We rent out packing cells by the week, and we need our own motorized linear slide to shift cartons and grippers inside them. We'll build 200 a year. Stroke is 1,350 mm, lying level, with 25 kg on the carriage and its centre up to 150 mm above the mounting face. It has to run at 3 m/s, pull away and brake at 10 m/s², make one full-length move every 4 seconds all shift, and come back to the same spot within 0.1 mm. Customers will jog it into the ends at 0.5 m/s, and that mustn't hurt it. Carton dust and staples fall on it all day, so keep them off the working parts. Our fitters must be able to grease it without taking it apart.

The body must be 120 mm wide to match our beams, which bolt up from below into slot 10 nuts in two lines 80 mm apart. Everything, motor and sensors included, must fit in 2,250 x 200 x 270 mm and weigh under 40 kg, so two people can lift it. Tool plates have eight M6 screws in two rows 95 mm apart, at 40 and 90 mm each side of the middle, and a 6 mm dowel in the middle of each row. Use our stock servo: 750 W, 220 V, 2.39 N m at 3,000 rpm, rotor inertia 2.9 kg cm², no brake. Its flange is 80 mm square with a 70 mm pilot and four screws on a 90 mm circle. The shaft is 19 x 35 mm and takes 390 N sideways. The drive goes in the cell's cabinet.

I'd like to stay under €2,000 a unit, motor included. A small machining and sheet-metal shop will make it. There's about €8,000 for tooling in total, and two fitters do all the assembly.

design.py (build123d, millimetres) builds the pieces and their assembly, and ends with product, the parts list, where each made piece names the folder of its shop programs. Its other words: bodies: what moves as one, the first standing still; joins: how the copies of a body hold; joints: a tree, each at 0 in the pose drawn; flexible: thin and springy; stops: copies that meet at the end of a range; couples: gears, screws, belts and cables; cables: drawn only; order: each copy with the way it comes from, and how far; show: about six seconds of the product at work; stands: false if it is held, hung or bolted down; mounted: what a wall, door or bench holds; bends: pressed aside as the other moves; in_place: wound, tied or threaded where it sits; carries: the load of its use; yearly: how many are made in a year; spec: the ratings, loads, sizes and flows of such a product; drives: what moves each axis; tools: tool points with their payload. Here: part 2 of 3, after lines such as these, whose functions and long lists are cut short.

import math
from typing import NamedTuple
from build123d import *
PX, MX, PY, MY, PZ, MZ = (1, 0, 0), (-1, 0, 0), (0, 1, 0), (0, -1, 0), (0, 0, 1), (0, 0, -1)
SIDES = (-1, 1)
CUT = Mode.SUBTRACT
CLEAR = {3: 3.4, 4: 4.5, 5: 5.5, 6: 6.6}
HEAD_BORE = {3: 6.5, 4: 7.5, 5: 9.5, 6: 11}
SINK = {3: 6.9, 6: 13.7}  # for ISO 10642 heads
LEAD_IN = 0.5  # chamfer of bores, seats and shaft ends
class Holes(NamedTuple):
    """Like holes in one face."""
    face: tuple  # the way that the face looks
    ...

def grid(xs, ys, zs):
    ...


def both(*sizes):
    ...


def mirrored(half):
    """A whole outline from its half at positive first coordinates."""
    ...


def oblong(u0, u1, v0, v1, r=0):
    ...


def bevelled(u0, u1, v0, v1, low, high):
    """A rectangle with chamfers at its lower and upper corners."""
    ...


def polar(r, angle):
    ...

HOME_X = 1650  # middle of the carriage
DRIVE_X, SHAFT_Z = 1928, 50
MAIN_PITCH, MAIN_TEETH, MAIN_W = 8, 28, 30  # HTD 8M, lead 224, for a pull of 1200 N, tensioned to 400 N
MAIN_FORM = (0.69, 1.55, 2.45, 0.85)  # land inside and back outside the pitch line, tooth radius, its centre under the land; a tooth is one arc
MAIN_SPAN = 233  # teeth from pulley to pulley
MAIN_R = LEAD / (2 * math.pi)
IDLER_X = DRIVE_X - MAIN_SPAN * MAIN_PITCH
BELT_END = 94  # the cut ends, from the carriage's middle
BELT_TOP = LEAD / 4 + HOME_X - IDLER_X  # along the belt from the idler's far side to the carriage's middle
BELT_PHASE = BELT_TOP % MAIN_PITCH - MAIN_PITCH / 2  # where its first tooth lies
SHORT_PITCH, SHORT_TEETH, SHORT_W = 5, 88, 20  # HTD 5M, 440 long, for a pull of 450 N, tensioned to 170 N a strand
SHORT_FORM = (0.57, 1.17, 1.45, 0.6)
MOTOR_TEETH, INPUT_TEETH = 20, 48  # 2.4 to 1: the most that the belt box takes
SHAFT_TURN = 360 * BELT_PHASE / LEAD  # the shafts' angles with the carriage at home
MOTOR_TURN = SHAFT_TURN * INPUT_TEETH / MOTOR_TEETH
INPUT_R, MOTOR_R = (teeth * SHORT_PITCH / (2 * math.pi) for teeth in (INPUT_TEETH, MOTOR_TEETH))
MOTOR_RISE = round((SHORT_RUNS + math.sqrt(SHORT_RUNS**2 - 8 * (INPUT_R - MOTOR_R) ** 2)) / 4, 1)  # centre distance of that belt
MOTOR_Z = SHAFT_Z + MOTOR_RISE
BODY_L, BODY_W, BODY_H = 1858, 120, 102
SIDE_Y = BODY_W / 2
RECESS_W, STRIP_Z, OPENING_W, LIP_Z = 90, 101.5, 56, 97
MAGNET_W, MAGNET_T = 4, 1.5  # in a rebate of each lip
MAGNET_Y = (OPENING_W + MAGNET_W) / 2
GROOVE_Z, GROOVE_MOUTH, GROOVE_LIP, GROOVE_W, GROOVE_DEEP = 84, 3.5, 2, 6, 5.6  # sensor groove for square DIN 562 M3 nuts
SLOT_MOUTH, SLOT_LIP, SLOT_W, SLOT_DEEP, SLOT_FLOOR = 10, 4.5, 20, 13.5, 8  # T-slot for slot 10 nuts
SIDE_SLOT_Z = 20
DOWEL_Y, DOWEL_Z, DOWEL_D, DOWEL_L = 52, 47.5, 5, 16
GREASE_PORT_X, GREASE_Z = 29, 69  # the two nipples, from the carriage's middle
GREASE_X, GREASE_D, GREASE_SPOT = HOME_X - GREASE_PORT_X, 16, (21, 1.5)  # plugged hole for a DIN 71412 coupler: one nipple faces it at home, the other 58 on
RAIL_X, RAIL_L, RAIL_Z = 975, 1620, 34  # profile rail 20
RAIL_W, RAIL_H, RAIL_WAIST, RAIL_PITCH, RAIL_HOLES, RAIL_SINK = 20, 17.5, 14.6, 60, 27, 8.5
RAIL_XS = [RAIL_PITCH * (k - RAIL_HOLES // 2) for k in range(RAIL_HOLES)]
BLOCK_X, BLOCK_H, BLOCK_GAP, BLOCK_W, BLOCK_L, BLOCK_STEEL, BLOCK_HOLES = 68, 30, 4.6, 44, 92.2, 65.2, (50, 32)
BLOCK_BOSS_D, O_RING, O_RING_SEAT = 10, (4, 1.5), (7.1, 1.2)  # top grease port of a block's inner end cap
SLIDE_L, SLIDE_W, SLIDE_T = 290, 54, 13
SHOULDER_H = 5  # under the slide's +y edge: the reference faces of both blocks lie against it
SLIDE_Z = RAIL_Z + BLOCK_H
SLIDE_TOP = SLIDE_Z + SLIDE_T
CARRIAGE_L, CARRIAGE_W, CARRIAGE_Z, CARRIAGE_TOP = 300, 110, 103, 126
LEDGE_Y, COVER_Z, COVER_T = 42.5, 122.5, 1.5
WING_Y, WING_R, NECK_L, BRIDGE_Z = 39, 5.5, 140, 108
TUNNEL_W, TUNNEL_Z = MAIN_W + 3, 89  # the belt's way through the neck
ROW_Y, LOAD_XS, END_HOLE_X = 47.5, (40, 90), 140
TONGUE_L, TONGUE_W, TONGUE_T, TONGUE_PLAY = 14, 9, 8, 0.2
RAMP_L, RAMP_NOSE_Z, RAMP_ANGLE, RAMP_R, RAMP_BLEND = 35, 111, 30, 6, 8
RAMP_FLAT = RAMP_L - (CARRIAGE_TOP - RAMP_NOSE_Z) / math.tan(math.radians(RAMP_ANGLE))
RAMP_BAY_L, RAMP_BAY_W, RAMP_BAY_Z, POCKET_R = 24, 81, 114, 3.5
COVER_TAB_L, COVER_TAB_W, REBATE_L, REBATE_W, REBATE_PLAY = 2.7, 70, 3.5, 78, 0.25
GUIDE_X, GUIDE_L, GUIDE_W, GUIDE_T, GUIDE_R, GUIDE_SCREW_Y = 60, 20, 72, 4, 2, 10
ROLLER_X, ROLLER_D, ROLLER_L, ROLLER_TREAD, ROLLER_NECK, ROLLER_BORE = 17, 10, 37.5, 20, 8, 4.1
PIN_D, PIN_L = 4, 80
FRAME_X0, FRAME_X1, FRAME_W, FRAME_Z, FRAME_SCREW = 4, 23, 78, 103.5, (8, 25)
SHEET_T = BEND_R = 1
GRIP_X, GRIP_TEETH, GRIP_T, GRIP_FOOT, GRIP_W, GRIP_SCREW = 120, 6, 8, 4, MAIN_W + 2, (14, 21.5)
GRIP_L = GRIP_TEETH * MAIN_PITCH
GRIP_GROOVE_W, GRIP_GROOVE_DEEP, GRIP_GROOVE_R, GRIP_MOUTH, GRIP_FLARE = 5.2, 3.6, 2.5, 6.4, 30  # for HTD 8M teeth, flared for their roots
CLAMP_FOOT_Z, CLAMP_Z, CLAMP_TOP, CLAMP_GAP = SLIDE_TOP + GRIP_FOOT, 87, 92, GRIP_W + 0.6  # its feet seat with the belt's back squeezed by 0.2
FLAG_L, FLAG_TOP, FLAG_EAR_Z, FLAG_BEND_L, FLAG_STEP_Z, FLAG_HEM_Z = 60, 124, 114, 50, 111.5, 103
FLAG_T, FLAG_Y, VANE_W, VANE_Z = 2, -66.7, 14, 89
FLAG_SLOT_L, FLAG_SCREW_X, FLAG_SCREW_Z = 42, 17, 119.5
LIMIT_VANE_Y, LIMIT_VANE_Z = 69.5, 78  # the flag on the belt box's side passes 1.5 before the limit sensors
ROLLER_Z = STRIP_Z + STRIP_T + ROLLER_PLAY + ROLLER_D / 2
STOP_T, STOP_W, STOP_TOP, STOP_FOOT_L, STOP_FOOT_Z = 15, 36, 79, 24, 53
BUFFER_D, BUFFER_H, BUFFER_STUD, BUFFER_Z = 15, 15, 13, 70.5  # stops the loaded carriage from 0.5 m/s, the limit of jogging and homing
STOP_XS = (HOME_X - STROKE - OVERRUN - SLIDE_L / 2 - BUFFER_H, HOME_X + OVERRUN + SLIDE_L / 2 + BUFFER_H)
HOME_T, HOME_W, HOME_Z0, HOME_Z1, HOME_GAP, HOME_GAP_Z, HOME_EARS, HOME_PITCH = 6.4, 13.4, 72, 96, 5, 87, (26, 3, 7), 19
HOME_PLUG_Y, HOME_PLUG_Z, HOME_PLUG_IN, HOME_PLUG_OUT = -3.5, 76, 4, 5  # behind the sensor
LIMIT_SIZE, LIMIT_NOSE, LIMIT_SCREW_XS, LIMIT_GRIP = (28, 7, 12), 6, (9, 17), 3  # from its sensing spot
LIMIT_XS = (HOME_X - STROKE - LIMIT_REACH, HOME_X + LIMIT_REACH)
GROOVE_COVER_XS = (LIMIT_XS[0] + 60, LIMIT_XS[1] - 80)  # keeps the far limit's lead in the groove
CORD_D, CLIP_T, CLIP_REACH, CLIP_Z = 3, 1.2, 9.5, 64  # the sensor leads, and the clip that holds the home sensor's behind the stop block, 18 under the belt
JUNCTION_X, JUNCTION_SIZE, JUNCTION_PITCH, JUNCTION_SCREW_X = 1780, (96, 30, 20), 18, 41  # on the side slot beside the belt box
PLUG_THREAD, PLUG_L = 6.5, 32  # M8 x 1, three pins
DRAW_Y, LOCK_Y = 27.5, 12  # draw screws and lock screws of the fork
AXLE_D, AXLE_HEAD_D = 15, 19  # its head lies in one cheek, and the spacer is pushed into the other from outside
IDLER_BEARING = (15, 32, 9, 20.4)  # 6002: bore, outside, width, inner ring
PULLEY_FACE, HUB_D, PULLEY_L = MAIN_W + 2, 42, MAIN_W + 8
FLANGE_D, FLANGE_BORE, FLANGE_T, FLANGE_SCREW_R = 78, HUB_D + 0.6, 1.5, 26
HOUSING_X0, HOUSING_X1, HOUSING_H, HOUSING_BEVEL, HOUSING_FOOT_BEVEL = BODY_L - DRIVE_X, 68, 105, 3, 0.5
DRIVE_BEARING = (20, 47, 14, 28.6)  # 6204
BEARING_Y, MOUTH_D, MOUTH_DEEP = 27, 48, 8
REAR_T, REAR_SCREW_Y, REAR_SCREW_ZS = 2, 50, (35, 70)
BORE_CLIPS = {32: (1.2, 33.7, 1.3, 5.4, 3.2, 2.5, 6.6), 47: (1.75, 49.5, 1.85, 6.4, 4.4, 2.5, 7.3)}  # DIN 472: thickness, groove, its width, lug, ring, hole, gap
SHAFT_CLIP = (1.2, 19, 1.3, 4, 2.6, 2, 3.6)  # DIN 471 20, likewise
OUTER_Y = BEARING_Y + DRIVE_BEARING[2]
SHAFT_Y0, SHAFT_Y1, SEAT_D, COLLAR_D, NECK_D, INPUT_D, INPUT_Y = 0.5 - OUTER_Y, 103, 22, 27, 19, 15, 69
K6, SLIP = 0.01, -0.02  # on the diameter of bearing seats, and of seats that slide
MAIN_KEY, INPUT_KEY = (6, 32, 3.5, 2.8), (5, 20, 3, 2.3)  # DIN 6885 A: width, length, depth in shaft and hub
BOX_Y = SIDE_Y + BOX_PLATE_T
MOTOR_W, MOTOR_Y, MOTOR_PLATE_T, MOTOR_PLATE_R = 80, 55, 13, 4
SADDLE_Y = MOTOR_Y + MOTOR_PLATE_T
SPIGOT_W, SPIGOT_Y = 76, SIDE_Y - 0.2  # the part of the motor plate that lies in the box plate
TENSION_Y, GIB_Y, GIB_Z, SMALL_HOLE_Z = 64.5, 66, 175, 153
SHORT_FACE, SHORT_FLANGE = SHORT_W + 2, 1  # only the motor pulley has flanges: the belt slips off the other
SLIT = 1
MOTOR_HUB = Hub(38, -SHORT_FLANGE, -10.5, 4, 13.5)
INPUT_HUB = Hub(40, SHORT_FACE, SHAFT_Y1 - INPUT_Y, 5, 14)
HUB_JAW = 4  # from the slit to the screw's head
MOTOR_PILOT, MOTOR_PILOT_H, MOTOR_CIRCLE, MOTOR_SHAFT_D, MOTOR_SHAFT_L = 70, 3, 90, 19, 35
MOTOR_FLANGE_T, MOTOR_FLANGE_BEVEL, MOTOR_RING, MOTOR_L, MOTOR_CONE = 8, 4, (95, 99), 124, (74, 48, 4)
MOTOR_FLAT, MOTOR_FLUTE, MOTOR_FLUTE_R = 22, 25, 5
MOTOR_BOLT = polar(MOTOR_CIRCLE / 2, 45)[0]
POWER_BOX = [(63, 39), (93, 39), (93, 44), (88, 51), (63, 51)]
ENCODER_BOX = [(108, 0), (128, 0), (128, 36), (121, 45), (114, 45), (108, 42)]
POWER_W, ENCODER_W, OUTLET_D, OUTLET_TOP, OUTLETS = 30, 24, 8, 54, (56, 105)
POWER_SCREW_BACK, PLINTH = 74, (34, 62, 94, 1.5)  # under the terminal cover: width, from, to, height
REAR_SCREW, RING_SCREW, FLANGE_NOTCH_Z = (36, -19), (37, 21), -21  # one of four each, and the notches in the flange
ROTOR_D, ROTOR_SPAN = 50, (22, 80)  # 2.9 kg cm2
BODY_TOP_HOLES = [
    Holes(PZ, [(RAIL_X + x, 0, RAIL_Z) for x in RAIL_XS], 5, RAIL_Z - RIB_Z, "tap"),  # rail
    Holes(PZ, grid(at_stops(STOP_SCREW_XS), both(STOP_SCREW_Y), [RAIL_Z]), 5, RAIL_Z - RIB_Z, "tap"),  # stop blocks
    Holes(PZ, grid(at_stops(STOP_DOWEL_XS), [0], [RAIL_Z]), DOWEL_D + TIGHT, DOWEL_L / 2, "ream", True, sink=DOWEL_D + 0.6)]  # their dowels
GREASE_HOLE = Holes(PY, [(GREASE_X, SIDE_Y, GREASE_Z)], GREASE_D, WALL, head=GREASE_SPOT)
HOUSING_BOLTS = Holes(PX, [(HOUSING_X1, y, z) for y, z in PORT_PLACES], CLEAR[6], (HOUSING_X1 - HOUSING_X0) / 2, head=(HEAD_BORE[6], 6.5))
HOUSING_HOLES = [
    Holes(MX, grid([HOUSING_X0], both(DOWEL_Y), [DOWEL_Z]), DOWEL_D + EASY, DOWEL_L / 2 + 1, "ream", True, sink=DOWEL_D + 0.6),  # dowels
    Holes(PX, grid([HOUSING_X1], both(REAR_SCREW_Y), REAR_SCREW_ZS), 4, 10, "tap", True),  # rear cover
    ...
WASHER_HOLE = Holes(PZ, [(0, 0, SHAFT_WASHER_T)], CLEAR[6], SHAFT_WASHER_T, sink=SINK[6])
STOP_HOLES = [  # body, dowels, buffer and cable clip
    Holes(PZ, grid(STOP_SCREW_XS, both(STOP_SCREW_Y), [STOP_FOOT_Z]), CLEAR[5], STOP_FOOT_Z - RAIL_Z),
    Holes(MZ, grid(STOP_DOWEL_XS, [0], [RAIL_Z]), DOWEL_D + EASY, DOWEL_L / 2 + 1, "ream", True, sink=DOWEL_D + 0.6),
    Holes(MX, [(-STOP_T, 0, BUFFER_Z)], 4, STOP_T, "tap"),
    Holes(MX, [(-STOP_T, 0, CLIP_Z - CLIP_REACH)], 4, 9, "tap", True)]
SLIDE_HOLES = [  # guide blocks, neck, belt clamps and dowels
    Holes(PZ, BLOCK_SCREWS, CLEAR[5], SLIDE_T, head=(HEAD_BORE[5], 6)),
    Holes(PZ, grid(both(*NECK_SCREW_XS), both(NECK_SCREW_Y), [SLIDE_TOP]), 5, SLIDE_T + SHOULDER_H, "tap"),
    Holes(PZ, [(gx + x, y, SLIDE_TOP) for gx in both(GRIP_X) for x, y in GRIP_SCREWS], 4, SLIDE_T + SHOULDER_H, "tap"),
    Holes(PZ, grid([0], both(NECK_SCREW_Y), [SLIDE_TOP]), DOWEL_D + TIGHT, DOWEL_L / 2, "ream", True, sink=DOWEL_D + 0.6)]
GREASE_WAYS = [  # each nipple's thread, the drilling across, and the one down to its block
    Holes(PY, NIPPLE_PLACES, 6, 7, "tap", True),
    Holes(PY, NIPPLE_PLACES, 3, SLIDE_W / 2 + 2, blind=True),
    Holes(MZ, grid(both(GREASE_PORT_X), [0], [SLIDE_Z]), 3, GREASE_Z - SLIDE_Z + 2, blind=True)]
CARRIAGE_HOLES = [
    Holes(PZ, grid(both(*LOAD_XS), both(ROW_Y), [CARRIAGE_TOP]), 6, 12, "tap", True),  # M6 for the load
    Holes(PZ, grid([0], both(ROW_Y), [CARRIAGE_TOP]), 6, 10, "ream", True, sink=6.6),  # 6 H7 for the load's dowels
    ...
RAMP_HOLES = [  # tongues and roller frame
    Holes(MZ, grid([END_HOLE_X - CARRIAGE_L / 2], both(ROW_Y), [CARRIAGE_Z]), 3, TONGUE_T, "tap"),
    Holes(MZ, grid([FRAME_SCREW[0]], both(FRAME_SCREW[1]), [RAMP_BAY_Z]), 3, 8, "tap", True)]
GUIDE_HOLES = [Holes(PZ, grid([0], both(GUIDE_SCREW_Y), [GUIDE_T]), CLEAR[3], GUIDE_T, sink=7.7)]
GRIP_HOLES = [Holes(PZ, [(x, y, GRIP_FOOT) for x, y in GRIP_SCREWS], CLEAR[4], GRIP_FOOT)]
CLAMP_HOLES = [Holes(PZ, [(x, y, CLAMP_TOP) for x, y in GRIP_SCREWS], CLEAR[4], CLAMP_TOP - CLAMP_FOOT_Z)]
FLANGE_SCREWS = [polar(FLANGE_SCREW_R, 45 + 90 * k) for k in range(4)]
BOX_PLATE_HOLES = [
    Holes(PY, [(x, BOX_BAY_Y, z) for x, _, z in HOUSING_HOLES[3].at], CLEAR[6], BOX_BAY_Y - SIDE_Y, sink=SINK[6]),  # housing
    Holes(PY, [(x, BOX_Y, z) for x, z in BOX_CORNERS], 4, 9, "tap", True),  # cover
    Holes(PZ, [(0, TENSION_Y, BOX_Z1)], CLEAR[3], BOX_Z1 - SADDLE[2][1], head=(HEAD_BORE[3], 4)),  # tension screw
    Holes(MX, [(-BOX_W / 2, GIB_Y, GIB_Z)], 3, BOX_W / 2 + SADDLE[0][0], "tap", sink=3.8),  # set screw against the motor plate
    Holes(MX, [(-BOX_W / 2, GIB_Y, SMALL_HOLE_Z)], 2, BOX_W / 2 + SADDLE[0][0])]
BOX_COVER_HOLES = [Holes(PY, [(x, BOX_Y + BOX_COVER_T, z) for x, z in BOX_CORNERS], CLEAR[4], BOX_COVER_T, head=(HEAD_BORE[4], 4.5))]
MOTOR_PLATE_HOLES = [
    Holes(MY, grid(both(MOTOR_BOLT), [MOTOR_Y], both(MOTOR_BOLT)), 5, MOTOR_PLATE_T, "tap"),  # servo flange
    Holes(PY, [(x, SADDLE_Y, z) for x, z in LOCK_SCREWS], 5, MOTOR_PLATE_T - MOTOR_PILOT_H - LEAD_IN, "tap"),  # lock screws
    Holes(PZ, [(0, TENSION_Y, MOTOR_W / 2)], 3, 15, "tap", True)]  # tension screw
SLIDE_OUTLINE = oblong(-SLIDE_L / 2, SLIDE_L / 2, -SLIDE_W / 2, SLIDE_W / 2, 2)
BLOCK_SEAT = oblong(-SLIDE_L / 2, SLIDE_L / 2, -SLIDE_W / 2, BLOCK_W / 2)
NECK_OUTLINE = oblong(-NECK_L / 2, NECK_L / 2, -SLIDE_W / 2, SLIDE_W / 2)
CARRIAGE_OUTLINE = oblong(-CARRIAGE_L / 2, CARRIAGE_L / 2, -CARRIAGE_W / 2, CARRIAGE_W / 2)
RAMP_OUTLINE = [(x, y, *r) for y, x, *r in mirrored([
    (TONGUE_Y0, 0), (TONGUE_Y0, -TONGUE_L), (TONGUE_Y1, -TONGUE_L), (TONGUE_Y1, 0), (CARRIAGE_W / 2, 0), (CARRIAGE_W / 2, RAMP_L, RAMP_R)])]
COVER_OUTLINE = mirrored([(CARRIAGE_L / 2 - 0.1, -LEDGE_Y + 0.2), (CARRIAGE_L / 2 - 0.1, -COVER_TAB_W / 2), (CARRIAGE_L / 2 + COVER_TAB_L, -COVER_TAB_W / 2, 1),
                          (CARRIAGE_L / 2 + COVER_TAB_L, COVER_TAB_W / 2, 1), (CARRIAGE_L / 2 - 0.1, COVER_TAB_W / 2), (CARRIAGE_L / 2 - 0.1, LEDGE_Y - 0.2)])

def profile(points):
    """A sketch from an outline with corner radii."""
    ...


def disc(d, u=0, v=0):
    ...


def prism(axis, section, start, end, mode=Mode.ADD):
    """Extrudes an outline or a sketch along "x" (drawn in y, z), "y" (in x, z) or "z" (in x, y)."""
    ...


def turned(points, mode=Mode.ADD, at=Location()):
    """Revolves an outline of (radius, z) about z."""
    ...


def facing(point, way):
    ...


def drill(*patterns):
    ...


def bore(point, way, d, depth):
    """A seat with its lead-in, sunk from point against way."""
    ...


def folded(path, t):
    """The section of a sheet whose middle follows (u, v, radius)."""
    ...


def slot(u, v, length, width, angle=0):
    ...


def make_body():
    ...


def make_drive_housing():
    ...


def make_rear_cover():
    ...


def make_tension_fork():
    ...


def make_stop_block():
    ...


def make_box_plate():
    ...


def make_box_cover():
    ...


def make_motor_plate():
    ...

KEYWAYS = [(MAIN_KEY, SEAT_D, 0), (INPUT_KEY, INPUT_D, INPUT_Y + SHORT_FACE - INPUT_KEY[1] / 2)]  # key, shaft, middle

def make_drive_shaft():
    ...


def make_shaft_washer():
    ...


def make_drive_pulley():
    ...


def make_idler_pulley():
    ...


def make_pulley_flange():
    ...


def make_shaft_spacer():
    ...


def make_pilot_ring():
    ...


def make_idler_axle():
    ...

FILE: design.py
# ---------------------------------------------------------------- made pieces: carriage
def make_slide():
    with BuildPart() as slide:
        prism("z", SLIDE_OUTLINE, SLIDE_Z - SHOULDER_H, SLIDE_TOP)
        prism("z", BLOCK_SEAT, SLIDE_Z - SHOULDER_H, SLIDE_Z, CUT)
        drill(*SLIDE_HOLES, *GREASE_WAYS)
    return slide.part


def wing_window(end):
    """Open between the wings, beyond the neck: the strip dips through here."""
    return oblong(*sorted((end * NECK_L / 2, end * CARRIAGE_L)), -WING_Y, WING_Y, WING_R)


def tongue_pocket(end, side):
    reach, half = CARRIAGE_L / 2 - TONGUE_L - POCKET_R, TONGUE_W / 2 + TONGUE_PLAY
    return oblong(*sorted((end * reach, end * (reach + 2 * TONGUE_L))), side * ROW_Y - half, side * ROW_Y + half, POCKET_R)


def make_carriage():
    half = CARRIAGE_L / 2
    with BuildPart() as carriage:
        prism("z", CARRIAGE_OUTLINE, CARRIAGE_Z, CARRIAGE_TOP)
        prism("z", NECK_OUTLINE, SLIDE_TOP, CARRIAGE_Z)
        prism("x", oblong(-LEDGE_Y, LEDGE_Y, COVER_Z, CARRIAGE_TOP), -half, half, CUT)  # seat of the cover
        prism("x", oblong(-WING_Y, WING_Y, BRIDGE_Z, COVER_Z), -half, half, CUT)  # the strip's way
        prism("x", oblong(-TUNNEL_W / 2, TUNNEL_W / 2, SLIDE_TOP, TUNNEL_Z), -half, half, CUT)
        for end in SIDES:
            prism("z", wing_window(end), CARRIAGE_Z, BRIDGE_Z, CUT)
            for side in SIDES:
                prism("z", tongue_pocket(end, side), CARRIAGE_Z, CARRIAGE_Z + TONGUE_T, CUT)
        drill(*CARRIAGE_HOLES)
    return carriage.part


def make_carriage_cover():
    with BuildPart() as cover:
        prism("z", COVER_OUTLINE, 0, COVER_T)
    return cover.part


RAMP_SIDE = [(-TONGUE_L, CARRIAGE_Z), (RAMP_L, CARRIAGE_Z), (RAMP_L, RAMP_NOSE_Z), (RAMP_FLAT, CARRIAGE_TOP, RAMP_BLEND), (0, CARRIAGE_TOP),
             (0, CARRIAGE_Z + TONGUE_T), (-TONGUE_L, CARRIAGE_Z + TONGUE_T)]
RAMP_BAY = oblong(-RAMP_BAY_L, RAMP_BAY_L, -RAMP_BAY_W / 2, RAMP_BAY_W / 2, POCKET_R)
RAMP_REBATE = oblong(-RAMP_BAY_L, REBATE_L, -REBATE_W / 2, REBATE_W / 2, POCKET_R)
REBATE_Z = COVER_Z + COVER_T + REBATE_PLAY


def make_ramp_cap():
    with BuildPart() as ramp:
        prism("z", RAMP_OUTLINE, CARRIAGE_Z, CARRIAGE_TOP)
        prism("y", RAMP_SIDE, -CARRIAGE_W, CARRIAGE_W, Mode.INTERSECT)
        prism("z", RAMP_BAY, CARRIAGE_Z, RAMP_BAY_Z, CUT)
        prism("z", RAMP_REBATE, RAMP_BAY_Z, REBATE_Z, CUT)  # laps over the cover's end
        drill(*RAMP_HOLES)
    return ramp.part


FRAME_PATH = mirrored([((FRAME_W - SHEET_T) / 2, FRAME_Z, 0), ((FRAME_W - SHEET_T) / 2, RAMP_BAY_Z - SHEET_T / 2, BEND_R + SHEET_T / 2)])
PIN_HOLE = PIN_D + 0.2


def make_roller_frame():
    with BuildPart() as frame:
        prism("x", folded(FRAME_PATH, SHEET_T), FRAME_X0, FRAME_X1)
        prism("y", disc(PIN_HOLE, ROLLER_X, ROLLER_Z), -FRAME_W, FRAME_W, CUT)
        for x, y, z in RAMP_HOLES[1].at:
            prism("z", disc(CLEAR[3], x, y), z - SHEET_T, z, CUT)
    return frame.part


def make_roller_pin():
    with BuildPart() as pin:
        Cylinder(PIN_D / 2, PIN_L)
    return pin.part


def make_strip_roller():
    with BuildPart() as roller:
        turned([(ROLLER_BORE / 2, 0), (ROLLER_D / 2, 0), (ROLLER_D / 2, ROLLER_TREAD), (ROLLER_NECK / 2, ROLLER_TREAD), (ROLLER_NECK / 2, ROLLER_L), (ROLLER_BORE / 2, ROLLER_L)])
    return roller.part


def make_strip_guide():
    with BuildPart() as guide:
        Box(GUIDE_L, GUIDE_W, GUIDE_T, align=(Align.CENTER, Align.CENTER, Align.MIN))
        fillet(guide.edges().filter_by(Axis.Y).group_by(Axis.Z)[-1], GUIDE_R)
        drill(*GUIDE_HOLES)
    return guide.part


GRIP_XS = [MAIN_PITCH * (k - (GRIP_TEETH - 1) / 2) for k in range(GRIP_TEETH)]
GRIP_FLARE_DEEP = (GRIP_MOUTH - GRIP_GROOVE_W) / 2 / math.tan(math.radians(GRIP_FLARE))
GRIP_GROOVE = mirrored([(GRIP_GROOVE_W / 2, GRIP_T - GRIP_GROOVE_DEEP, GRIP_GROOVE_R), (GRIP_GROOVE_W / 2, GRIP_T - GRIP_FLARE_DEEP), (GRIP_MOUTH / 2, GRIP_T)])


def make_tooth_plate():
    with BuildPart() as plate:
        prism("x", mirrored([(SLIDE_W / 2, 0), (SLIDE_W / 2, GRIP_FOOT), (GRIP_W / 2, GRIP_FOOT), (GRIP_W / 2, GRIP_T)]), -GRIP_L / 2, GRIP_L / 2)
        for x in GRIP_XS:  # grooves for the HTD 8M teeth
            prism("y", Pos(x, 0) * profile(GRIP_GROOVE), -GRIP_W / 2, GRIP_W / 2, CUT)
        drill(*GRIP_HOLES)
    return plate.part


def make_belt_clamp():
    with BuildPart() as clamp:
        prism("x", mirrored([(CLAMP_GAP / 2, CLAMP_Z), (CLAMP_GAP / 2, CLAMP_FOOT_Z), (SLIDE_W / 2, CLAMP_FOOT_Z), (SLIDE_W / 2, CLAMP_TOP)]), -GRIP_L / 2, GRIP_L / 2)
        drill(*CLAMP_HOLES)
    return clamp.part


def flag_path(y, z):
    """The middle of a flag's thickness, from the carriage's -y side out to its vane at y and down to z."""
    wall, step = -(CARRIAGE_W + FLAG_T) / 2, FLAG_STEP_Z - FLAG_T / 2
    return [(wall, FLAG_TOP, 0), (wall, step, 1.5 * FLAG_T), (y, step, 1.5 * FLAG_T), (y, z, 0)]


FLAG_EAR = [(FLAG_BEND_L / 2, FLAG_EAR_Z), (FLAG_L / 2, FLAG_EAR_Z, 1), (FLAG_L / 2, FLAG_TOP, 1)]
SENSOR_FLAG = flag_path(FLAG_Y, VANE_Z), mirrored([(VANE_W / 2, VANE_Z, 1), (VANE_W / 2, FLAG_HEM_Z, 1), (FLAG_BEND_L / 2, FLAG_HEM_Z, 1), *FLAG_EAR])
LIMIT_FLAG = flag_path(-LIMIT_VANE_Y, LIMIT_VANE_Z), mirrored([(FLAG_BEND_L / 2, LIMIT_VANE_Z, 1), *FLAG_EAR])


def make_flag(path, outline):
    with BuildPart() as flag:
        prism("x", folded(path, FLAG_T), -FLAG_L / 2, FLAG_L / 2)
        prism("y", outline, -BODY_W, 0, Mode.INTERSECT)
        prism("y", slot(0, FLAG_SCREW_Z, FLAG_SLOT_L, CLEAR[3]), -BODY_W, 0, CUT)
    return flag.part


def make_sensor_flag():
    return make_flag(*SENSOR_FLAG)


def make_limit_flag():
    return make_flag(*LIMIT_FLAG)


# ---------------------------------------------------------------- bought: servo, guide, belts and pulleys
def motor_section(inset=0):
    """The fluted section of the servo's frame."""
    a, f, g = MOTOR_W / 2 - inset, MOTOR_FLAT - inset, MOTOR_FLUTE - inset
    corner = [(a, f), (a - g + f, g), (g, g, MOTOR_FLUTE_R), (g, a - g + f), (f, a)]
    return mirrored([(u, -v, *r) for u, v, *r in reversed(corner)] + corner)


def pinwheel(u, v):
    """A place, and its like at the other three corners."""
    return [(u, v), (-v, u), (-u, -v), (v, -u)]


def make_servo_case():
    """The flange's face lies on y = 0, and the frame runs toward -y."""
    a, (cone_d, flat_d, cone_h) = MOTOR_W / 2, MOTOR_CONE
    with BuildPart() as case:
        prism("y", bevelled(-a, a, -a, a, MOTOR_FLANGE_BEVEL, MOTOR_FLANGE_BEVEL), -MOTOR_FLANGE_T, 0)
        prism("y", disc(MOTOR_PILOT - 0.03), 0, MOTOR_PILOT_H)
        prism("y", motor_section(0.6), -MOTOR_FLANGE_T - 1, -MOTOR_FLANGE_T)  # seam behind the flange
        prism("y", motor_section(), -MOTOR_RING[0], -MOTOR_FLANGE_T - 1)
        prism("y", motor_section(0.6), -MOTOR_RING[1], -MOTOR_RING[0])
        prism("y", motor_section(), -MOTOR_L, -MOTOR_RING[1])
        turned([(0, 0), (cone_d / 2, 0), (cone_d / 2, 0.8), ((cone_d + flat_d) / 4, cone_h - 1.3, 50), (flat_d / 2, cone_h - 0.8), (flat_d / 2, cone_h), (0, cone_h)],
               at=facing((0, -MOTOR_L, 0), MY))  # domed encoder cover, with a rim and a raised flat
        prism("z", oblong(-PLINTH[0] / 2, PLINTH[0] / 2, -PLINTH[2], -PLINTH[1], 2), a - 1, a + PLINTH[3])
        for outline, width in ((POWER_BOX, POWER_W), (ENCODER_BOX, ENCODER_W)):
            prism("x", [(-back, z) for back, z in outline], -width / 2, width / 2)
        for back in OUTLETS:  # glands of the power lead and the encoder lead
            prism("z", oblong(-OUTLET_D / 2 - 1, OUTLET_D / 2 + 1, -back - OUTLET_D, -back + OUTLET_D / 2 + 1, 2), a - 1, a + 3)
        for x in both(POWER_W / 2):  # the terminal cover's screws, in their scallops
            prism("z", disc(8, x, -POWER_SCREW_BACK), a - 1, a + 4)
            prism("z", disc(7, x, -POWER_SCREW_BACK), a + 4, OUTLET_TOP, CUT)
            prism("z", disc(5, x, -POWER_SCREW_BACK), a + 4, a + 6)
        for u, v in pinwheel(*REAR_SCREW):  # the encoder cover's screws
            prism("y", disc(5, u, v), -MOTOR_L - 1.5, -MOTOR_L)
        for u, v in pinwheel(*RING_SCREW):  # the rear shield's screws, in their pockets behind the ring
            prism("y", disc(7, u, v), -MOTOR_RING[1] - 6, -MOTOR_RING[1], CUT)
            prism("y", disc(4, u, v), -MOTOR_RING[1] - 3, -MOTOR_RING[1])
        for x in both(a):  # notches for levering the flange off its seat
            prism("y", oblong(x - 2, x + 2, FLANGE_NOTCH_Z - 3, FLANGE_NOTCH_Z + 3), -2, 0, CUT)
        drill(Holes(PY, grid(both(MOTOR_BOLT), [0], both(MOTOR_BOLT)), 6, MOTOR_FLANGE_T))
        prism("y", disc(MOTOR_SHAFT_D + 0.1), -MOTOR_RING[0], MOTOR_PILOT_H, CUT)  # room of the rotor
        prism("y", disc(ROTOR_D + 1), -ROTOR_SPAN[1] - 0.1, -ROTOR_SPAN[0] + 0.1, CUT)
    return case.part


def make_servo_rotor():
    with BuildPart() as rotor:
        prism("z", disc(MOTOR_SHAFT_D + SLIP), 1 - MOTOR_RING[0], MOTOR_SHAFT_L)
        chamfer(rotor.edges().sort_by(Axis.Z)[-1], LEAD_IN)
        prism("z", disc(ROTOR_D), -ROTOR_SPAN[1], -ROTOR_SPAN[0])
    return rotor.part


def rail_section(play=0):
    w, n, h = RAIL_W / 2 + play, RAIL_WAIST / 2 + play, RAIL_H
    return mirrored([(w, -play), (w, h * 0.45), (n, h * 0.58), (n, h * 0.68), (w, h * 0.8), (w, h * 0.95 + play), (w - h * 0.05, h + play)])


def make_rail():
    with BuildPart() as rail:
        prism("x", rail_section(), -RAIL_L / 2, RAIL_L / 2)
        drill(Holes(PZ, grid(RAIL_XS, [0], [RAIL_H]), 6, RAIL_H, head=(9.5, RAIL_SINK)))
    return rail.part


BLOCK_TAPS = Holes(PZ, grid(both(BLOCK_HOLES[0] / 2), both(BLOCK_HOLES[1] / 2), [BLOCK_H]), 5, 6)


def make_guide_block():
    port = BLOCK_X - GREASE_PORT_X
    with BuildPart() as block:
        prism("x", bevelled(-BLOCK_W / 2, BLOCK_W / 2, BLOCK_GAP, BLOCK_H, 0.6, 0.6), -BLOCK_STEEL / 2, BLOCK_STEEL / 2)
        prism("x", oblong(0.7 - BLOCK_W / 2, BLOCK_W / 2 - 0.7, BLOCK_GAP, BLOCK_H - 1), -BLOCK_L / 2, BLOCK_L / 2)  # end caps with seals
        prism("x", rail_section(0.15), -BLOCK_L / 2, BLOCK_L / 2, CUT)
        prism("z", disc(BLOCK_BOSS_D, port), BLOCK_H - 1, BLOCK_H)
        drill(BLOCK_TAPS, Holes(PZ, [(port, 0, BLOCK_H)], 2, BLOCK_H - RAIL_H, head=O_RING_SEAT))
    return block.part


def make_o_ring():
    bore_d, cord = O_RING
    with BuildPart() as ring:
        Torus((bore_d + cord) / 2, cord / 2)
    return ring.part


def make_grease_nipple():
    """DIN 71412 A: the thread points to -z."""
    with BuildPart() as nipple:
        with BuildSketch():
            RegularPolygon(3.5, 6, major_radius=False, rotation=30)
        extrude(amount=3)
        turned([(0, -5.5), (2.4, -5.5), (3, -4.9), (3, 3), (2.45, 4.4), (2.45, 5.8), (3.25, 6.8), (3.25, 7.9), (1.6, 10.5), (1, 10.5), (1, 10), (0, 10)])
        prism("z", disc(2.5), -5.5, 3, CUT)
    return nipple.part


def belt(form, width, teeth, r1, r2, span, first, gap=None):
    """A toothed belt about z round a pulley at the origin and one at x = span; a tooth lies `first` along from the first pulley's far side."""
    land, back, tooth_r, sunk = form
    lean = math.asin((r1 - r2) / span)
    run, wrap1, wrap2 = span * math.cos(lean), r1 * (math.pi / 2 + lean), r2 * (math.pi - 2 * lean)
    marks = [wrap1, wrap1 + run, wrap1 + run + wrap2, wrap1 + 2 * run + wrap2]
    whole = marks[3] + wrap1

    def spot(s, out):
        """The point s along the pitch line and `out` outside it."""
        s %= whole
        hand, s = (1, s) if s <= whole / 2 else (-1, whole - s)
        if s < marks[0]:
            x, y = polar(r1 + out, 180 - math.degrees(s / r1))
        elif s < marks[1]:
            x, y = (r1 + out) * math.sin(lean) + (s - wrap1) * math.cos(lean), (r1 + out) * math.cos(lean) - (s - wrap1) * math.sin(lean)
        else:
            x, y = polar(r2 + out, math.degrees((whole / 2 - s) / r2))
            x += span
        return Vector(x, hand * y, -width / 2)

    def edge(s0, s1, out):
        a, m, b = spot(s0, out), spot((s0 + s1) / 2, out), spot(s1, out)
        return Edge.make_line(a, b) if (a + b - m * 2).length < 1e-4 else Edge.make_three_point_arc(a, m, b)

    step, root = whole / teeth, math.sqrt(tooth_r**2 - sunk**2)
    start, end = (gap[1], gap[0] + whole) if gap else (first - step / 2, first - step / 2 + whole)
    middles = [s for k in range(2 * teeth + 1) if start + root < (s := first + k * step) < end - root]
    stops = [start, *[s + side * root for s in middles for side in SIDES], end]
    inside = [edge(a, b, -land) for a, b in zip(stops[::2], stops[1::2])]
    inside += [Edge.make_three_point_arc(spot(s - root, -land), spot(s, -land - sunk - tooth_r), spot(s + root, -land)) for s in middles]
    corners = sorted([start, end, *[s for m in marks for s in (m, m + whole) if start < s < end]])
    outside = [edge(a, b, back) for a, b in zip(corners, corners[1:])]
    ends = [Edge.make_line(spot(s, -land), spot(s, back)) for s in (start, end)]
    with BuildPart() as part:
        extrude(Face(Wire(inside + outside + ends)) if gap else Face(Wire(outside), [Wire(inside)]), amount=width, dir=PZ)
    return part.part


def make_long_belt():
    return belt(MAIN_FORM, MAIN_W, 2 * MAIN_SPAN + MAIN_TEETH, MAIN_R, MAIN_R, DRIVE_X - IDLER_X, BELT_PHASE, (BELT_TOP - BELT_END, BELT_TOP + BELT_END))


def make_short_belt():
    return belt(SHORT_FORM, SHORT_W, SHORT_TEETH, INPUT_R, MOTOR_R, MOTOR_RISE, -INPUT_R * math.radians(SHAFT_TURN))


def hub_holes(hub):
    """The clamp screw's way across the slit, and its thread."""
    x, z = -hub.offset, (hub.root + math.copysign(SLIT, hub.end) + hub.end) / 2
    return [Holes(PY, [(x, hub.d / 2, z)], CLEAR[hub.screw], hub.d / 2, head=(HEAD_BORE[hub.screw], hub.d / 2 - HUB_JAW)),
            Holes(PY, [(x, -SLIT / 2, z)], hub.screw, math.sqrt((hub.d / 2) ** 2 - (hub.offset - hub.screw / 2) ** 2), "tap")]

def htd5_blank(teeth, pitch_r, hub):
    """An HTD 5M pulley with its teeth from z = 0, and its hub slit toward -x and cut free over half its round."""
    land, _, tooth_r, sunk = SHORT_FORM
    with BuildPart() as pulley:
        with BuildSketch():
            Circle(pitch_r - land)
            with PolarLocations(pitch_r - land, teeth):
                SlotCenterToCenter(2 * sunk, 2 * tooth_r + 0.25, mode=CUT)
        extrude(amount=SHORT_FACE)
        prism("z", disc(hub.d), hub.root, hub.end)
        prism("z", oblong(-hub.d, 0, -SLIT / 2, SLIT / 2), hub.root, hub.end, CUT)
        prism("z", oblong(-hub.d, hub.d, -SLIT / 2, hub.d), hub.root, hub.root + math.copysign(SLIT, hub.end), CUT)
        drill(*hub_holes(hub))
    return pulley.part


def make_motor_pulley():
    """The lip in its bore seats on the end of the motor's shaft."""
    lip = MOTOR_Y + MOTOR_SHAFT_L - INPUT_Y
    with BuildPart() as pulley:
        for z in (-SHORT_FLANGE, SHORT_FACE):
            prism("z", disc(round(2 * MOTOR_R + 5)), z, z + SHORT_FLANGE)
        add(htd5_blank(MOTOR_TEETH, MOTOR_R, MOTOR_HUB))
        bore((0, 0, MOTOR_HUB.end), MZ, MOTOR_SHAFT_D, lip - MOTOR_HUB.end)
        prism("z", disc(MOTOR_SHAFT_D - 5), lip, SHORT_FACE + SHORT_FLANGE, CUT)
    return pulley.part


def make_input_pulley():
    width, _, _, deep = INPUT_KEY
    with BuildPart() as pulley:
        add(htd5_blank(INPUT_TEETH, INPUT_R, INPUT_HUB))
        bore((0, 0, 0), MZ, INPUT_D, INPUT_HUB.end)
        prism("z", oblong(0, INPUT_D / 2 + deep, -width / 2, width / 2), 0, INPUT_HUB.end, CUT)
    return pulley.part


# ---------------------------------------------------------------- bought: sensors and small units
HOME_PLUG = [(HOME_PLUG_Y + y, HOME_PLUG_Z + z) for y, z in ((-1.6, -2.7), (1.6, -2.7), (1.6, 1.9), (0.8, 2.7), (-1.6, 2.7))]  # the cut corner is its key


def make_home_sensor():
    """A slotted photoelectric sensor with two ears; its back lies on y = 0."""
    length, t, high = HOME_EARS
    with BuildPart() as sensor:
        prism("x", oblong(-HOME_W, 0, HOME_Z0, HOME_Z1, 0.8), -HOME_T / 2, HOME_T / 2)
        prism("y", slot(0, GROOVE_Z, length, high), -t, 0)
        prism("x", oblong(-(HOME_W + HOME_GAP) / 2, -(HOME_W - HOME_GAP) / 2, HOME_GAP_Z, HOME_Z1), -HOME_T / 2, HOME_T / 2, CUT)
        prism("x", HOME_PLUG, HOME_T / 2 - HOME_PLUG_IN, HOME_T / 2, CUT)
        drill(Holes(MY, grid(both(HOME_PITCH / 2), [-t], [GROOVE_Z]), 3.2, t))
    return sensor.part


def make_home_plug():
    with BuildPart() as plug:
        prism("x", HOME_PLUG, HOME_T / 2 - HOME_PLUG_IN, HOME_T / 2 + HOME_PLUG_OUT)
    return plug.part


LIMIT_HOLES = Holes(PY, grid(LIMIT_SCREW_XS, [LIMIT_SIZE[1]], [0]), 3.2, LIMIT_SIZE[1], head=(6.2, LIMIT_SIZE[1] - LIMIT_GRIP))


def make_limit_sensor():
    """A flat inductive sensor with its back on y = 0 and its sensing spot on the y axis; its lead leaves toward +x."""
    length, thick, high = LIMIT_SIZE
    with BuildPart() as sensor:
        prism("y", oblong(-LIMIT_NOSE, length - LIMIT_NOSE, -high / 2, high / 2, 1.5), 0, thick)
        drill(LIMIT_HOLES)
    return sensor.part


JUNCTION_PORTS = Holes(PZ, grid(both(JUNCTION_PITCH / 2, 1.5 * JUNCTION_PITCH), [JUNCTION_SIZE[1] / 2], [JUNCTION_SIZE[2] / 2]), 8, PLUG_THREAD + 0.5)
JUNCTION_HOLES = Holes(PY, grid(both(JUNCTION_SCREW_X), [JUNCTION_SIZE[1]], [0]), CLEAR[5], JUNCTION_SIZE[1])


def make_junction_box():
    """Its back lies on y = 0; four M8 sockets look up, and the M12 connector for the controller's cable looks toward -x."""
    length, deep, high = JUNCTION_SIZE
    with BuildPart() as box:
        prism("x", oblong(0, deep, -high / 2, high / 2, 2), -length / 2, length / 2)
        turned([(4.2, 0), (7, 0), (7, 3), (6, 3), (6, 13.5), (5.5, 14), (4.2, 14)], at=facing((-length / 2, deep / 2, 0), MX))
        drill(JUNCTION_PORTS, JUNCTION_HOLES)
        for x, y, z in JUNCTION_PORTS.at:  # inserts with their keyways
            prism("z", disc(5.4, x, y), z - JUNCTION_PORTS.depth, z - 1)
            prism("z", oblong(x - 0.5, x + 0.5, y + 2.2, y + 3), z - JUNCTION_PORTS.depth, z, CUT)
    return box.part


def make_sensor_plug():
    """A moulded M8 plug; its ring bears on z = 0."""
    top = PLUG_L - PLUG_THREAD
    with BuildPart() as plug:
        turned([(2.8, -PLUG_THREAD), (3.6, -PLUG_THREAD), (4, 0.4 - PLUG_THREAD), (4, 0), (5, 0), (5, 6), (4.5, 6), (4.5, top - 8), (2.5, top), (0, top), (0, 0), (2.8, 0)])
        prism("z", oblong(-0.35, 0.35, 2.35, 3), -PLUG_THREAD, 0)  # its key
    return plug.part


def make_port_cap():
    with BuildPart() as cap:
        turned([(2.8, -5), (3.6, -5), (4, -4.6), (4, 0), (5, 0), (5, 5, 1), (0, 5), (0, 0), (2.8, 0)])
    return cap.part


SLOT_NUT_THREAD = Holes(PZ, [(0, 0, 1.8)], 5, 9.3)


def make_slot_nut():
    """For slot 10; its shoulders bear on z = 0."""
    with BuildPart() as nut:
        prism("x", mirrored([(5, -7.5), (7.5, -5), (7.5, 0), (4.85, 0), (4.85, 1.8)]), -11, 11)
        drill(SLOT_NUT_THREAD)
    return nut.part


GROOVE_NUT_THREAD = Holes(PZ, [(0, 0, 1.8)], 3, 1.8)


def make_groove_nut():
    with BuildPart() as nut:
        Box(5.5, 5.5, GROOVE_NUT_THREAD.depth, align=(Align.CENTER, Align.CENTER, Align.MIN))
        drill(GROOVE_NUT_THREAD)
    return nut.part


def make_groove_cover():
    """Its head lies on y = 0, and its two barbed legs catch behind the groove's lips."""
    leg, catch = GROOVE_MOUTH / 2 - 0.05, -GROOVE_LIP - 0.05
    half = [(leg - 0.6, 0), (leg - 0.6, catch - 0.8), (leg - 0.1, catch - 0.8), (leg + 0.45, catch), (leg, catch), (leg, 0), (3, 0), (2.5, 0.8)]
    with BuildPart() as cover:
        prism("x", [(y, z) for z, y in mirrored(half)], *GROOVE_COVER_XS)
    return cover.part


CLIP_LEGS = 2 * CLIP_T + 0.2


def make_cable_clip():
    """A P-clip on z = 0, round a lead along y, with its screw toward +x."""
    middle, end = CLIP_T + CORD_D / 2, CLIP_REACH + 5
    with BuildPart() as clip:
        prism("y", disc(CORD_D + 2 * CLIP_T, 0, middle), -5, 5)
        prism("y", oblong(0, end, 0, CLIP_LEGS), -5, 5)
        for room in (disc(CORD_D, 0, middle), oblong(0, end, CLIP_T, CLIP_LEGS - CLIP_T)):
            prism("y", room, -5, 5, CUT)
        prism("z", disc(4.4, CLIP_REACH), 0, CLIP_LEGS, CUT)
    return clip.part


def make_buffer():
    with BuildPart() as buffer:
        turned([(0, 1.5), (6.5, 1.5), (6.5, 0), (BUFFER_D / 2, 0), (6.3, BUFFER_H, 1), (0, BUFFER_H)])
    return buffer.part


def make_buffer_stud():
    with BuildPart() as stud:
        turned([(0, 1.5), (6.5, 1.5), (6.5, 0), (2, 0), (2, 0.4 - BUFFER_STUD), (1.6, -BUFFER_STUD), (0, -BUFFER_STUD)])
    return stud.part


def make_magnet_strip():
    with BuildPart() as magnet:
        Box(BODY_L - 2, MAGNET_W, MAGNET_T, align=(Align.CENTER, Align.CENTER, Align.MIN))
    return magnet.part


def make_grease_plug():
    """Its head lies on z = 0, and six fingers point down."""
    r = GREASE_D / 2 - 0.05
    with BuildPart() as plug:
        turned([(0, 0), (r - 1.14, 0), (r - 1.14, -9), (r - 0.5, -9), (r + 0.41, -3.8), (r, -0.4), (r, 0), (10, 0), (10, 1.2), (5, 1.43), (0, 1.5)])
        with Locations((0, 0, -4.9)):
            with PolarLocations(r, 6):
                Box(8, 1.76, 8.2, mode=CUT)
    return plug.part


# ---------------------------------------------------------------- bought: standard parts
def raceway(ring_d, width, play=0):
    """Where the balls run in the inner ring."""
    r = ring_d / 2 + play
    return [(r, 0.35 * width + play), (r - 0.05 * width, 0.45 * width + play), (r - 0.05 * width, 0.55 * width - play), (r, 0.65 * width - play)]


def make_inner_ring(bore_d, d, width, ring_d):
    with BuildPart() as ring:
        turned([(bore_d / 2 + 0.3, 0), (ring_d / 2, 0), *raceway(ring_d, width), (ring_d / 2, width), (bore_d / 2 + 0.3, width), (bore_d / 2, width - 0.3), (bore_d / 2, 0.3)])
    return ring.part


def make_outer_ring(bore_d, d, width, ring_d):
    """The outer ring with its balls and both seals."""
    seal = d / 2 - (d - bore_d) / 8
    with BuildPart() as ring:
        turned([(ring_d / 2 + 0.05, 0.3), (seal, 0.3), (seal, 0), (d / 2, 0), (d / 2, width), (seal, width), (seal, width - 0.3), (ring_d / 2 + 0.05, width - 0.3),
                *raceway(ring_d, width, 0.05)[::-1]])
    return ring.part


def make_shaft_clip():
    t, groove, _, lug, wide, hole, gap = SHAFT_CLIP
    r = groove / 2
    with BuildPart() as clip:
        with BuildSketch():
            with Locations((0, 0.2 * wide)):
                Circle(r + 0.8 * wide)
            Rectangle(gap + 2 * lug, r + lug, align=(Align.CENTER, Align.MAX))
            Circle(r + lug, mode=Mode.INTERSECT)
            Circle(r, mode=CUT)
            Rectangle(gap, groove, align=(Align.CENTER, Align.MAX), mode=CUT)
            with Locations(*[(x, -math.sqrt((r + lug / 2) ** 2 - x**2)) for x in both((gap + lug) / 2)]):
                Circle(hole / 2, mode=CUT)
        extrude(amount=t)
    return clip.part


def make_bore_clip(size):
    t, groove, _, lug, wide, hole, gap = BORE_CLIPS[size]
    r = groove / 2
    with BuildPart() as clip:
        with BuildSketch():
            Circle(r)
            with Locations((0, -0.2 * wide)):
                Circle(r - 0.8 * wide, mode=CUT)
            with Locations((0, -r)):
                Rectangle(gap + 4 * hole, lug + 1, align=(Align.CENTER, Align.MIN))
            Circle(r, mode=Mode.INTERSECT)
            Rectangle(gap, groove, align=(Align.CENTER, Align.MAX), mode=CUT)
            with Locations(*[(x, lug + 1 - hole - r) for x in both(gap / 2 + hole)]):
                Circle(hole / 2, mode=CUT)
        extrude(amount=t)
    return clip.part


def make_key(width, length, *_):
    with BuildPart() as key:
        prism("z", slot(0, 0, length, width), 0, width)
        chamfer([edge for face in key.faces().filter_by(Axis.Z) for edge in face.edges()], 0.3)
    return key.part


def make_dowel():
    with BuildPart() as dowel:
        prism("z", disc(DOWEL_D), 0, DOWEL_L)
        chamfer(dowel.edges().filter_by(GeomType.CIRCLE), LEAD_IN)
    return dowel.part


SCREW_HEADS = {  # across, high, key
    "ISO4762": {3: (5.5, 3, 2.5), 4: (7, 4, 3), 5: (8.5, 5, 4), 6: (10, 6, 5)},
    "ISO7380": {3: (5.7, 1.65, 2), 4: (7.6, 2.2, 2.5)},
    "ISO10642": {3: (6.72, 0, 2), 6: (13.44, 0, 4)},
    "ISO4026": {3: (3, 0, 1.5), 4: (4, 0, 2), 5: (5, 0, 2.5), 6: (6, 0, 3)}}


def make_screw(standard, d, length):
    across, high, key = SCREW_HEADS[standard][d]
    r, tip = across / 2, min(0.12 * d, 0.6)
    head = {"ISO4762": [(d / 2, 0), (r, 0), (r, 0.9 * high), (r - 0.1 * high, high)],
            "ISO7380": [(d / 2, 0), (r, 0), (r, 0.4 * high), (0.65 * r, high, 0.3 * r)],
            "ISO10642": [(d / 2, d / 2 - r), (r, 0)],
            "ISO4026": [(r, 0)]}[standard]
    with BuildPart() as screw:
        turned([(0, -length), (d / 2 - tip, -length), (d / 2, tip - length), *head, (0, high)])
        with BuildSketch(Plane.XY.offset(high)):
            RegularPolygon(key / 2, 6, major_radius=False)
        extrude(amount=-0.55 * key, mode=CUT)
    return screw.part


WASHER_T, SPRING_WASHER = 1, (5.6, 9.2, 1.2)  # ISO 7089 and DIN 127 B, for M5


def make_washer():
    with BuildPart() as washer:
        turned(oblong(5.3 / 2, 5, 0, WASHER_T))
    return washer.part


def make_spring_washer():
    """Pressed flat."""
    bore_d, d, t = SPRING_WASHER
    with BuildPart() as washer:
        turned(oblong(bore_d / 2, d / 2, 0, t))
        with Locations(Location((d / 2, 0, t / 2), (30, 0, 0))):
            Box(d / 2, 0.3, 4 * t, mode=CUT)
    return washer.part


SCREWS = {
    "Rail screw": ("ISO4762", 5, 20), "Stop screw": ("ISO4762", 5, 30), "Limit screw": ("ISO7380", 3, 8), "Home screw": ("ISO7380", 3, 8),
    "Housing bolt": ("ISO4762", 6, 150), "Rear screw": ("ISO7380", 4, 10), "End plate screw": ("ISO4762", 6, 25), "Cap screw": ("ISO10642", 3, 10),
    "Draw screw": ("ISO4762", 6, 35), "Fork lock screw": ("ISO4026", 6, 16), "Axle screw": ("ISO4026", 5, 5), "Flange screw": ("ISO7380", 3, 8),
    "Tab screw": ("ISO7380", 3, 8), "Tail screw": ("ISO10642", 3, 8), "Box plate screw": ("ISO10642", 6, 20), "Box cover screw": ("ISO4762", 4, 35),
    "Motor screw": ("ISO4762", 5, 20), "Motor lock screw": ("ISO4762", 5, 16), "Tension screw": ("ISO4762", 3, 20), "Gib screw": ("ISO4026", 3, 5),
    "Pulley screw": ("ISO4762", 4, 16), "Hub screw": ("ISO4762", 5, 16), "Shaft screw": ("ISO10642", 6, 20), "Block screw": ("ISO4762", 5, 12),
    "Neck screw": ("ISO4762", 5, 30), "Clamp screw": ("ISO4762", 4, 25), "Guide screw": ("ISO10642", 3, 10), "Ramp screw": ("ISO4762", 3, 12),
    "Frame screw": ("ISO7380", 3, 8), "Flag screw": ("ISO7380", 3, 8), "Earth screw": ("ISO4762", 5, 10), "Junction screw": ("ISO4762", 5, 40),
    "Clip screw": ("ISO7380", 4, 10)}


# ---------------------------------------------------------------- places
def seats(holes, sunk=None):
    """Where the heads of screws bear in these holes."""
    across = next((SCREW_HEADS["ISO10642"][d][0] for d in SINK if CLEAR[d] == holes.d), 0)
    deep = sunk if sunk is not None else holes.head[1] if holes.head else (holes.sink - across) / 2 if holes.sink else 0
    return [facing(Vector(p) - Vector(holes.face) * deep, holes.face) for p in holes.at]


def shaft_at(x, z, turn=0):
    """A piece's z lies along +y, and its x points up."""
    return Location(Plane((x, 0, z), x_dir=PZ, z_dir=PY)) * Rot(0, 0, turn)


DRIVE, CARRIAGE, IDLER = Pos(DRIVE_X, 0, 0), Pos(HOME_X, 0, 0), Pos(IDLER_X, 0, SHAFT_Z)
SHAFT, IDLER_AXIS, MOTOR_AXIS = shaft_at(DRIVE_X, SHAFT_Z, SHAFT_TURN), shaft_at(IDLER_X, SHAFT_Z, SHAFT_TURN), shaft_at(DRIVE_X, MOTOR_Z, MOTOR_TURN)
MOTOR = Pos(DRIVE_X, 0, MOTOR_Z)
ENDS = [CARRIAGE * Rot(0, 0, turn) for turn in (0, 180)]  # toward the drive, toward the idler
RAMPS = [end * Pos(CARRIAGE_L / 2, 0, 0) for end in ENDS]
STOPS = [Pos(STOP_XS[0], 0, 0), Pos(STOP_XS[1], 0, 0) * Rot(0, 0, 180)]
BLOCKS = [end * Pos(-BLOCK_X, 0, RAIL_Z) for end in ENDS]
FACES = [Rot(turn, 0, 0) for turn in (0, 180)]  # a pulley's +y and -y face
REAR_X = DRIVE_X + HOUSING_X1
HOME = Pos(HOME_X, -SIDE_Y, 0)
LIMITS = [Pos(x, SIDE_Y, GROOVE_Z) for x in LIMIT_XS]
JUNCTION = Pos(JUNCTION_X, SIDE_Y, SIDE_SLOT_Z)
NEAR_PORT, SPARE_PORT, FAR_PORT, HOME_PORT = [JUNCTION * Pos(p) for p in JUNCTION_PORTS.at]
CLIP = Location(Plane((STOP_XS[1] + STOP_T, 0, CLIP_Z), x_dir=MZ, z_dir=PX))
GROOVE_NUTS = [*[facing((HOME_X + x, GROOVE_LIP - SIDE_Y, GROOVE_Z), PY) for x in both(HOME_PITCH / 2)],
               *[place * facing((x, -GROOVE_LIP, 0), MY) for place in LIMITS for x in LIMIT_SCREW_XS]]
KEY_SEATS = [Location(Plane((d / 2 - key[2], 0, z), x_dir=PZ, z_dir=PX)) for key, d, z in KEYWAYS]

if __name__ == "__main__":
    sizes = {size: make_screw(*size) for size in set(SCREWS.values())}
    screw = {name: sizes[size] for name, size in SCREWS.items()}
    magnet, block, nipple, stop, buffer, stud, limit = make_magnet_strip(), make_guide_block(), make_grease_nipple(), make_stop_block(), make_buffer(), make_buffer_stud(), make_limit_sensor()
    dowel, nut, washer, flange, o_ring = make_dowel(), make_groove_nut(), make_washer(), make_pulley_flange(), make_o_ring()
    drive_inner, drive_outer, idler_inner, idler_outer = (make(*size) for size in (DRIVE_BEARING, IDLER_BEARING) for make in (make_inner_ring, make_outer_ring))
    idler_clip, slot_nut, plug = make_bore_clip(32), make_slot_nut(), make_sensor_plug()
    tooth_plate, clamp, guide, ramp, frame, pin, roller = make_tooth_plate(), make_belt_clamp(), make_strip_guide(), make_ramp_cap(), make_roller_frame(), make_roller_pin(), make_strip_roller()
    idler_seat = PULLEY_L / 2 - IDLER_BEARING[2]
    assembly = Compound(children=[
        Pos(0, 0, 0) * make_body(),  # Body-1
        *[Pos(BODY_L / 2, y, STRIP_Z - MAGNET_T) * magnet for y in both(MAGNET_Y)],  # Magnet strip
        Pos(RAIL_X, 0, RAIL_Z) * make_rail(),  # Rail-1
        *[Pos(RAIL_X + x, 0, RAIL_Z + RAIL_H - RAIL_SINK) * screw["Rail screw"] for x in RAIL_XS],  # Rail screw
        *[place * stop for place in STOPS],  # Stop block
        *[place * seat * screw["Stop screw"] for place in STOPS for seat in seats(STOP_HOLES[0])],  # Stop screw
        *[place * facing((0, 0, BUFFER_Z), PX) * buffer for place in STOPS],  # Buffer
        *[place * facing((0, 0, BUFFER_Z), PX) * stud for place in STOPS],  # Buffer stud
        *[Pos(p) * Pos(0, 0, -DOWEL_L / 2) * dowel for p in BODY_TOP_HOLES[2].at],  # Stop dowel
        CLIP * make_cable_clip(),  # Cable clip-1
        CLIP * Pos(CLIP_REACH, 0, CLIP_LEGS) * screw["Clip screw"],  # Clip screw-1
        HOME * make_home_sensor(),  # Home sensor-1
        HOME * make_home_plug(),  # Home plug-1
        *[facing((HOME_X + x, -SIDE_Y - HOME_EARS[1], GROOVE_Z), MY) * screw["Home screw"] for x in both(HOME_PITCH / 2)],  # Home screw
        *[place * limit for place in LIMITS],  # Limit sensor
        *[place * seat * screw["Limit screw"] for place in LIMITS for seat in seats(LIMIT_HOLES)],  # Limit screw
        *[place * nut for place in GROOVE_NUTS],  # Groove nut
        Pos(0, SIDE_Y, GROOVE_Z) * make_groove_cover(),  # Groove cover-1
        JUNCTION * make_junction_box(),  # Junction box-1
        *[JUNCTION * Location(Plane((x, -SLOT_LIP, 0), x_dir=PX, z_dir=PY)) * slot_nut for x in both(JUNCTION_SCREW_X)],  # Slot nut
        *[JUNCTION * seat * screw["Junction screw"] for seat in seats(JUNCTION_HOLES)],  # Junction screw
        *[port * plug for port in (FAR_PORT, NEAR_PORT, HOME_PORT)],  # Sensor plug
        SPARE_PORT * make_port_cap(),  # Port cap-1
        seats(GREASE_HOLE)[0] * make_grease_plug(),  # Grease plug-1
        *[facing((x - DOWEL_L / 2, y, DOWEL_Z), PX) * dowel for x in (0, BODY_L) for y in both(DOWEL_Y)],  # Body dowel

        DRIVE * make_drive_housing(),  # Drive housing-1
        *[DRIVE * seat * screw["Housing bolt"] for seat in seats(HOUSING_BOLTS)],  # Housing bolt
        DRIVE * seats(HOUSING_HOLES[5])[0] * washer,  # Earth washer-1
        DRIVE * seats(HOUSING_HOLES[5], -WASHER_T)[0] * make_spring_washer(),  # Earth spring washer-1
        DRIVE * seats(HOUSING_HOLES[5], -WASHER_T - SPRING_WASHER[2])[0] * screw["Earth screw"],  # Earth screw-1
        Pos(REAR_X, 0, 0) * make_rear_cover(),  # Rear cover-1
        *[DRIVE * seat * screw["Rear screw"] for seat in seats(HOUSING_HOLES[1], -REAR_T)],  # Rear screw
        SHAFT * make_drive_shaft(),  # Drive shaft-1
        SHAFT * make_drive_pulley(),  # Drive pulley-1
        SHAFT * KEY_SEATS[0] * make_key(*MAIN_KEY),  # Main key-1
        SHAFT * Pos(0, 0, -BEARING_Y) * make_shaft_spacer(),  # Shaft spacer-1
        *[SHAFT * face * Pos(0, 0, BEARING_Y) * drive_inner for face in FACES],  # Drive bearing inner
        *[SHAFT * face * Pos(0, 0, BEARING_Y) * drive_outer for face in FACES],  # Drive bearing outer
        SHAFT * Pos(0, 0, OUTER_Y) * make_shaft_clip(),  # Shaft circlip-1
        SHAFT * FACES[1] * Pos(0, 0, OUTER_Y) * make_shaft_washer(),  # Shaft washer-1
        SHAFT * FACES[1] * Pos(0, 0, OUTER_Y) * seats(WASHER_HOLE)[0] * screw["Shaft screw"],  # Shaft screw-1
        SHAFT * Pos(0, 0, BEARING_Y - BORE_CLIPS[47][0]) * make_bore_clip(47),  # Housing circlip-1
        SHAFT * Pos(0, 0, OUTER_Y) * make_pilot_ring(),  # Pilot ring-1
        *[axis * face * Pos(0, 0, PULLEY_FACE / 2) * flange for axis in (SHAFT, IDLER_AXIS) for face in FACES],  # Pulley flange
        *[axis * face * Pos(x, y, PULLEY_FACE / 2 + FLANGE_T) * screw["Flange screw"] for axis in (SHAFT, IDLER_AXIS) for face in FACES for x, y in FLANGE_SCREWS],  # Flange screw

        DRIVE * make_box_plate(),  # Box plate-1
        *[DRIVE * seat * screw["Box plate screw"] for seat in seats(BOX_PLATE_HOLES[0])],  # Box plate screw
        MOTOR * make_motor_plate(),  # Motor plate-1
        *[MOTOR * seat * washer for seat in seats(MOTOR_PLATE_HOLES[1], SADDLE_Y - BOX_Y)],  # Motor lock washer
        *[MOTOR * seat * screw["Motor lock screw"] for seat in seats(MOTOR_PLATE_HOLES[1], SADDLE_Y - BOX_Y - WASHER_T)],  # Motor lock screw
        DRIVE * seats(BOX_PLATE_HOLES[2])[0] * screw["Tension screw"],  # Tension screw-1
        facing((DRIVE_X - SPIGOT_W / 2 - SCREWS["Gib screw"][2], GIB_Y, GIB_Z), MX) * screw["Gib screw"],  # Gib screw-1
        MOTOR * Pos(0, MOTOR_Y, 0) * Rot(0, 90, 0) * make_servo_case(),  # Servo case-1
        MOTOR_AXIS * Pos(0, 0, MOTOR_Y) * make_servo_rotor(),  # Servo rotor-1
        *[MOTOR * seat * screw["Motor screw"] for seat in seats(MOTOR_PLATE_HOLES[0], -MOTOR_FLANGE_T)],  # Motor screw
        MOTOR_AXIS * Pos(0, 0, INPUT_Y) * make_motor_pulley(),  # Motor pulley-1
        MOTOR_AXIS * Pos(0, 0, INPUT_Y) * seats(hub_holes(MOTOR_HUB)[0])[0] * screw["Pulley screw"],  # Pulley screw-1
        SHAFT * Pos(0, 0, INPUT_Y) * make_input_pulley(),  # Input pulley-1
        SHAFT * KEY_SEATS[1] * make_key(*INPUT_KEY),  # Input key-1
        SHAFT * Pos(0, 0, INPUT_Y) * seats(hub_holes(INPUT_HUB)[0])[0] * screw["Hub screw"],  # Hub screw-1
        shaft_at(DRIVE_X, SHAFT_Z) * Pos(0, 0, INPUT_Y + SHORT_FACE / 2) * make_short_belt(),  # Short belt-1
        DRIVE * make_box_cover(),  # Box cover-1
        *[DRIVE * seat * screw["Box cover screw"] for seat in seats(BOX_COVER_HOLES[0])],  # Box cover screw

        IDLER * make_tension_fork(),  # Tension fork-1
        IDLER_AXIS * make_idler_axle(),  # Idler axle-1
        *[IDLER * Pos(0, y, (AXLE_HEAD_D + SLIP) / 2 + SCREWS["Axle screw"][2]) * screw["Axle screw"] for y in both(DRAW_Y)],  # Axle screw
        IDLER_AXIS * make_idler_pulley(),  # Idler pulley-1
        *[IDLER_AXIS * face * Pos(0, 0, idler_seat) * idler_inner for face in FACES],  # Idler bearing inner
        *[IDLER_AXIS * face * Pos(0, 0, idler_seat) * idler_outer for face in FACES],  # Idler bearing outer
        *[IDLER_AXIS * face * Pos(0, 0, idler_seat - BORE_CLIPS[32][0]) * idler_clip for face in FACES],  # Idler circlip
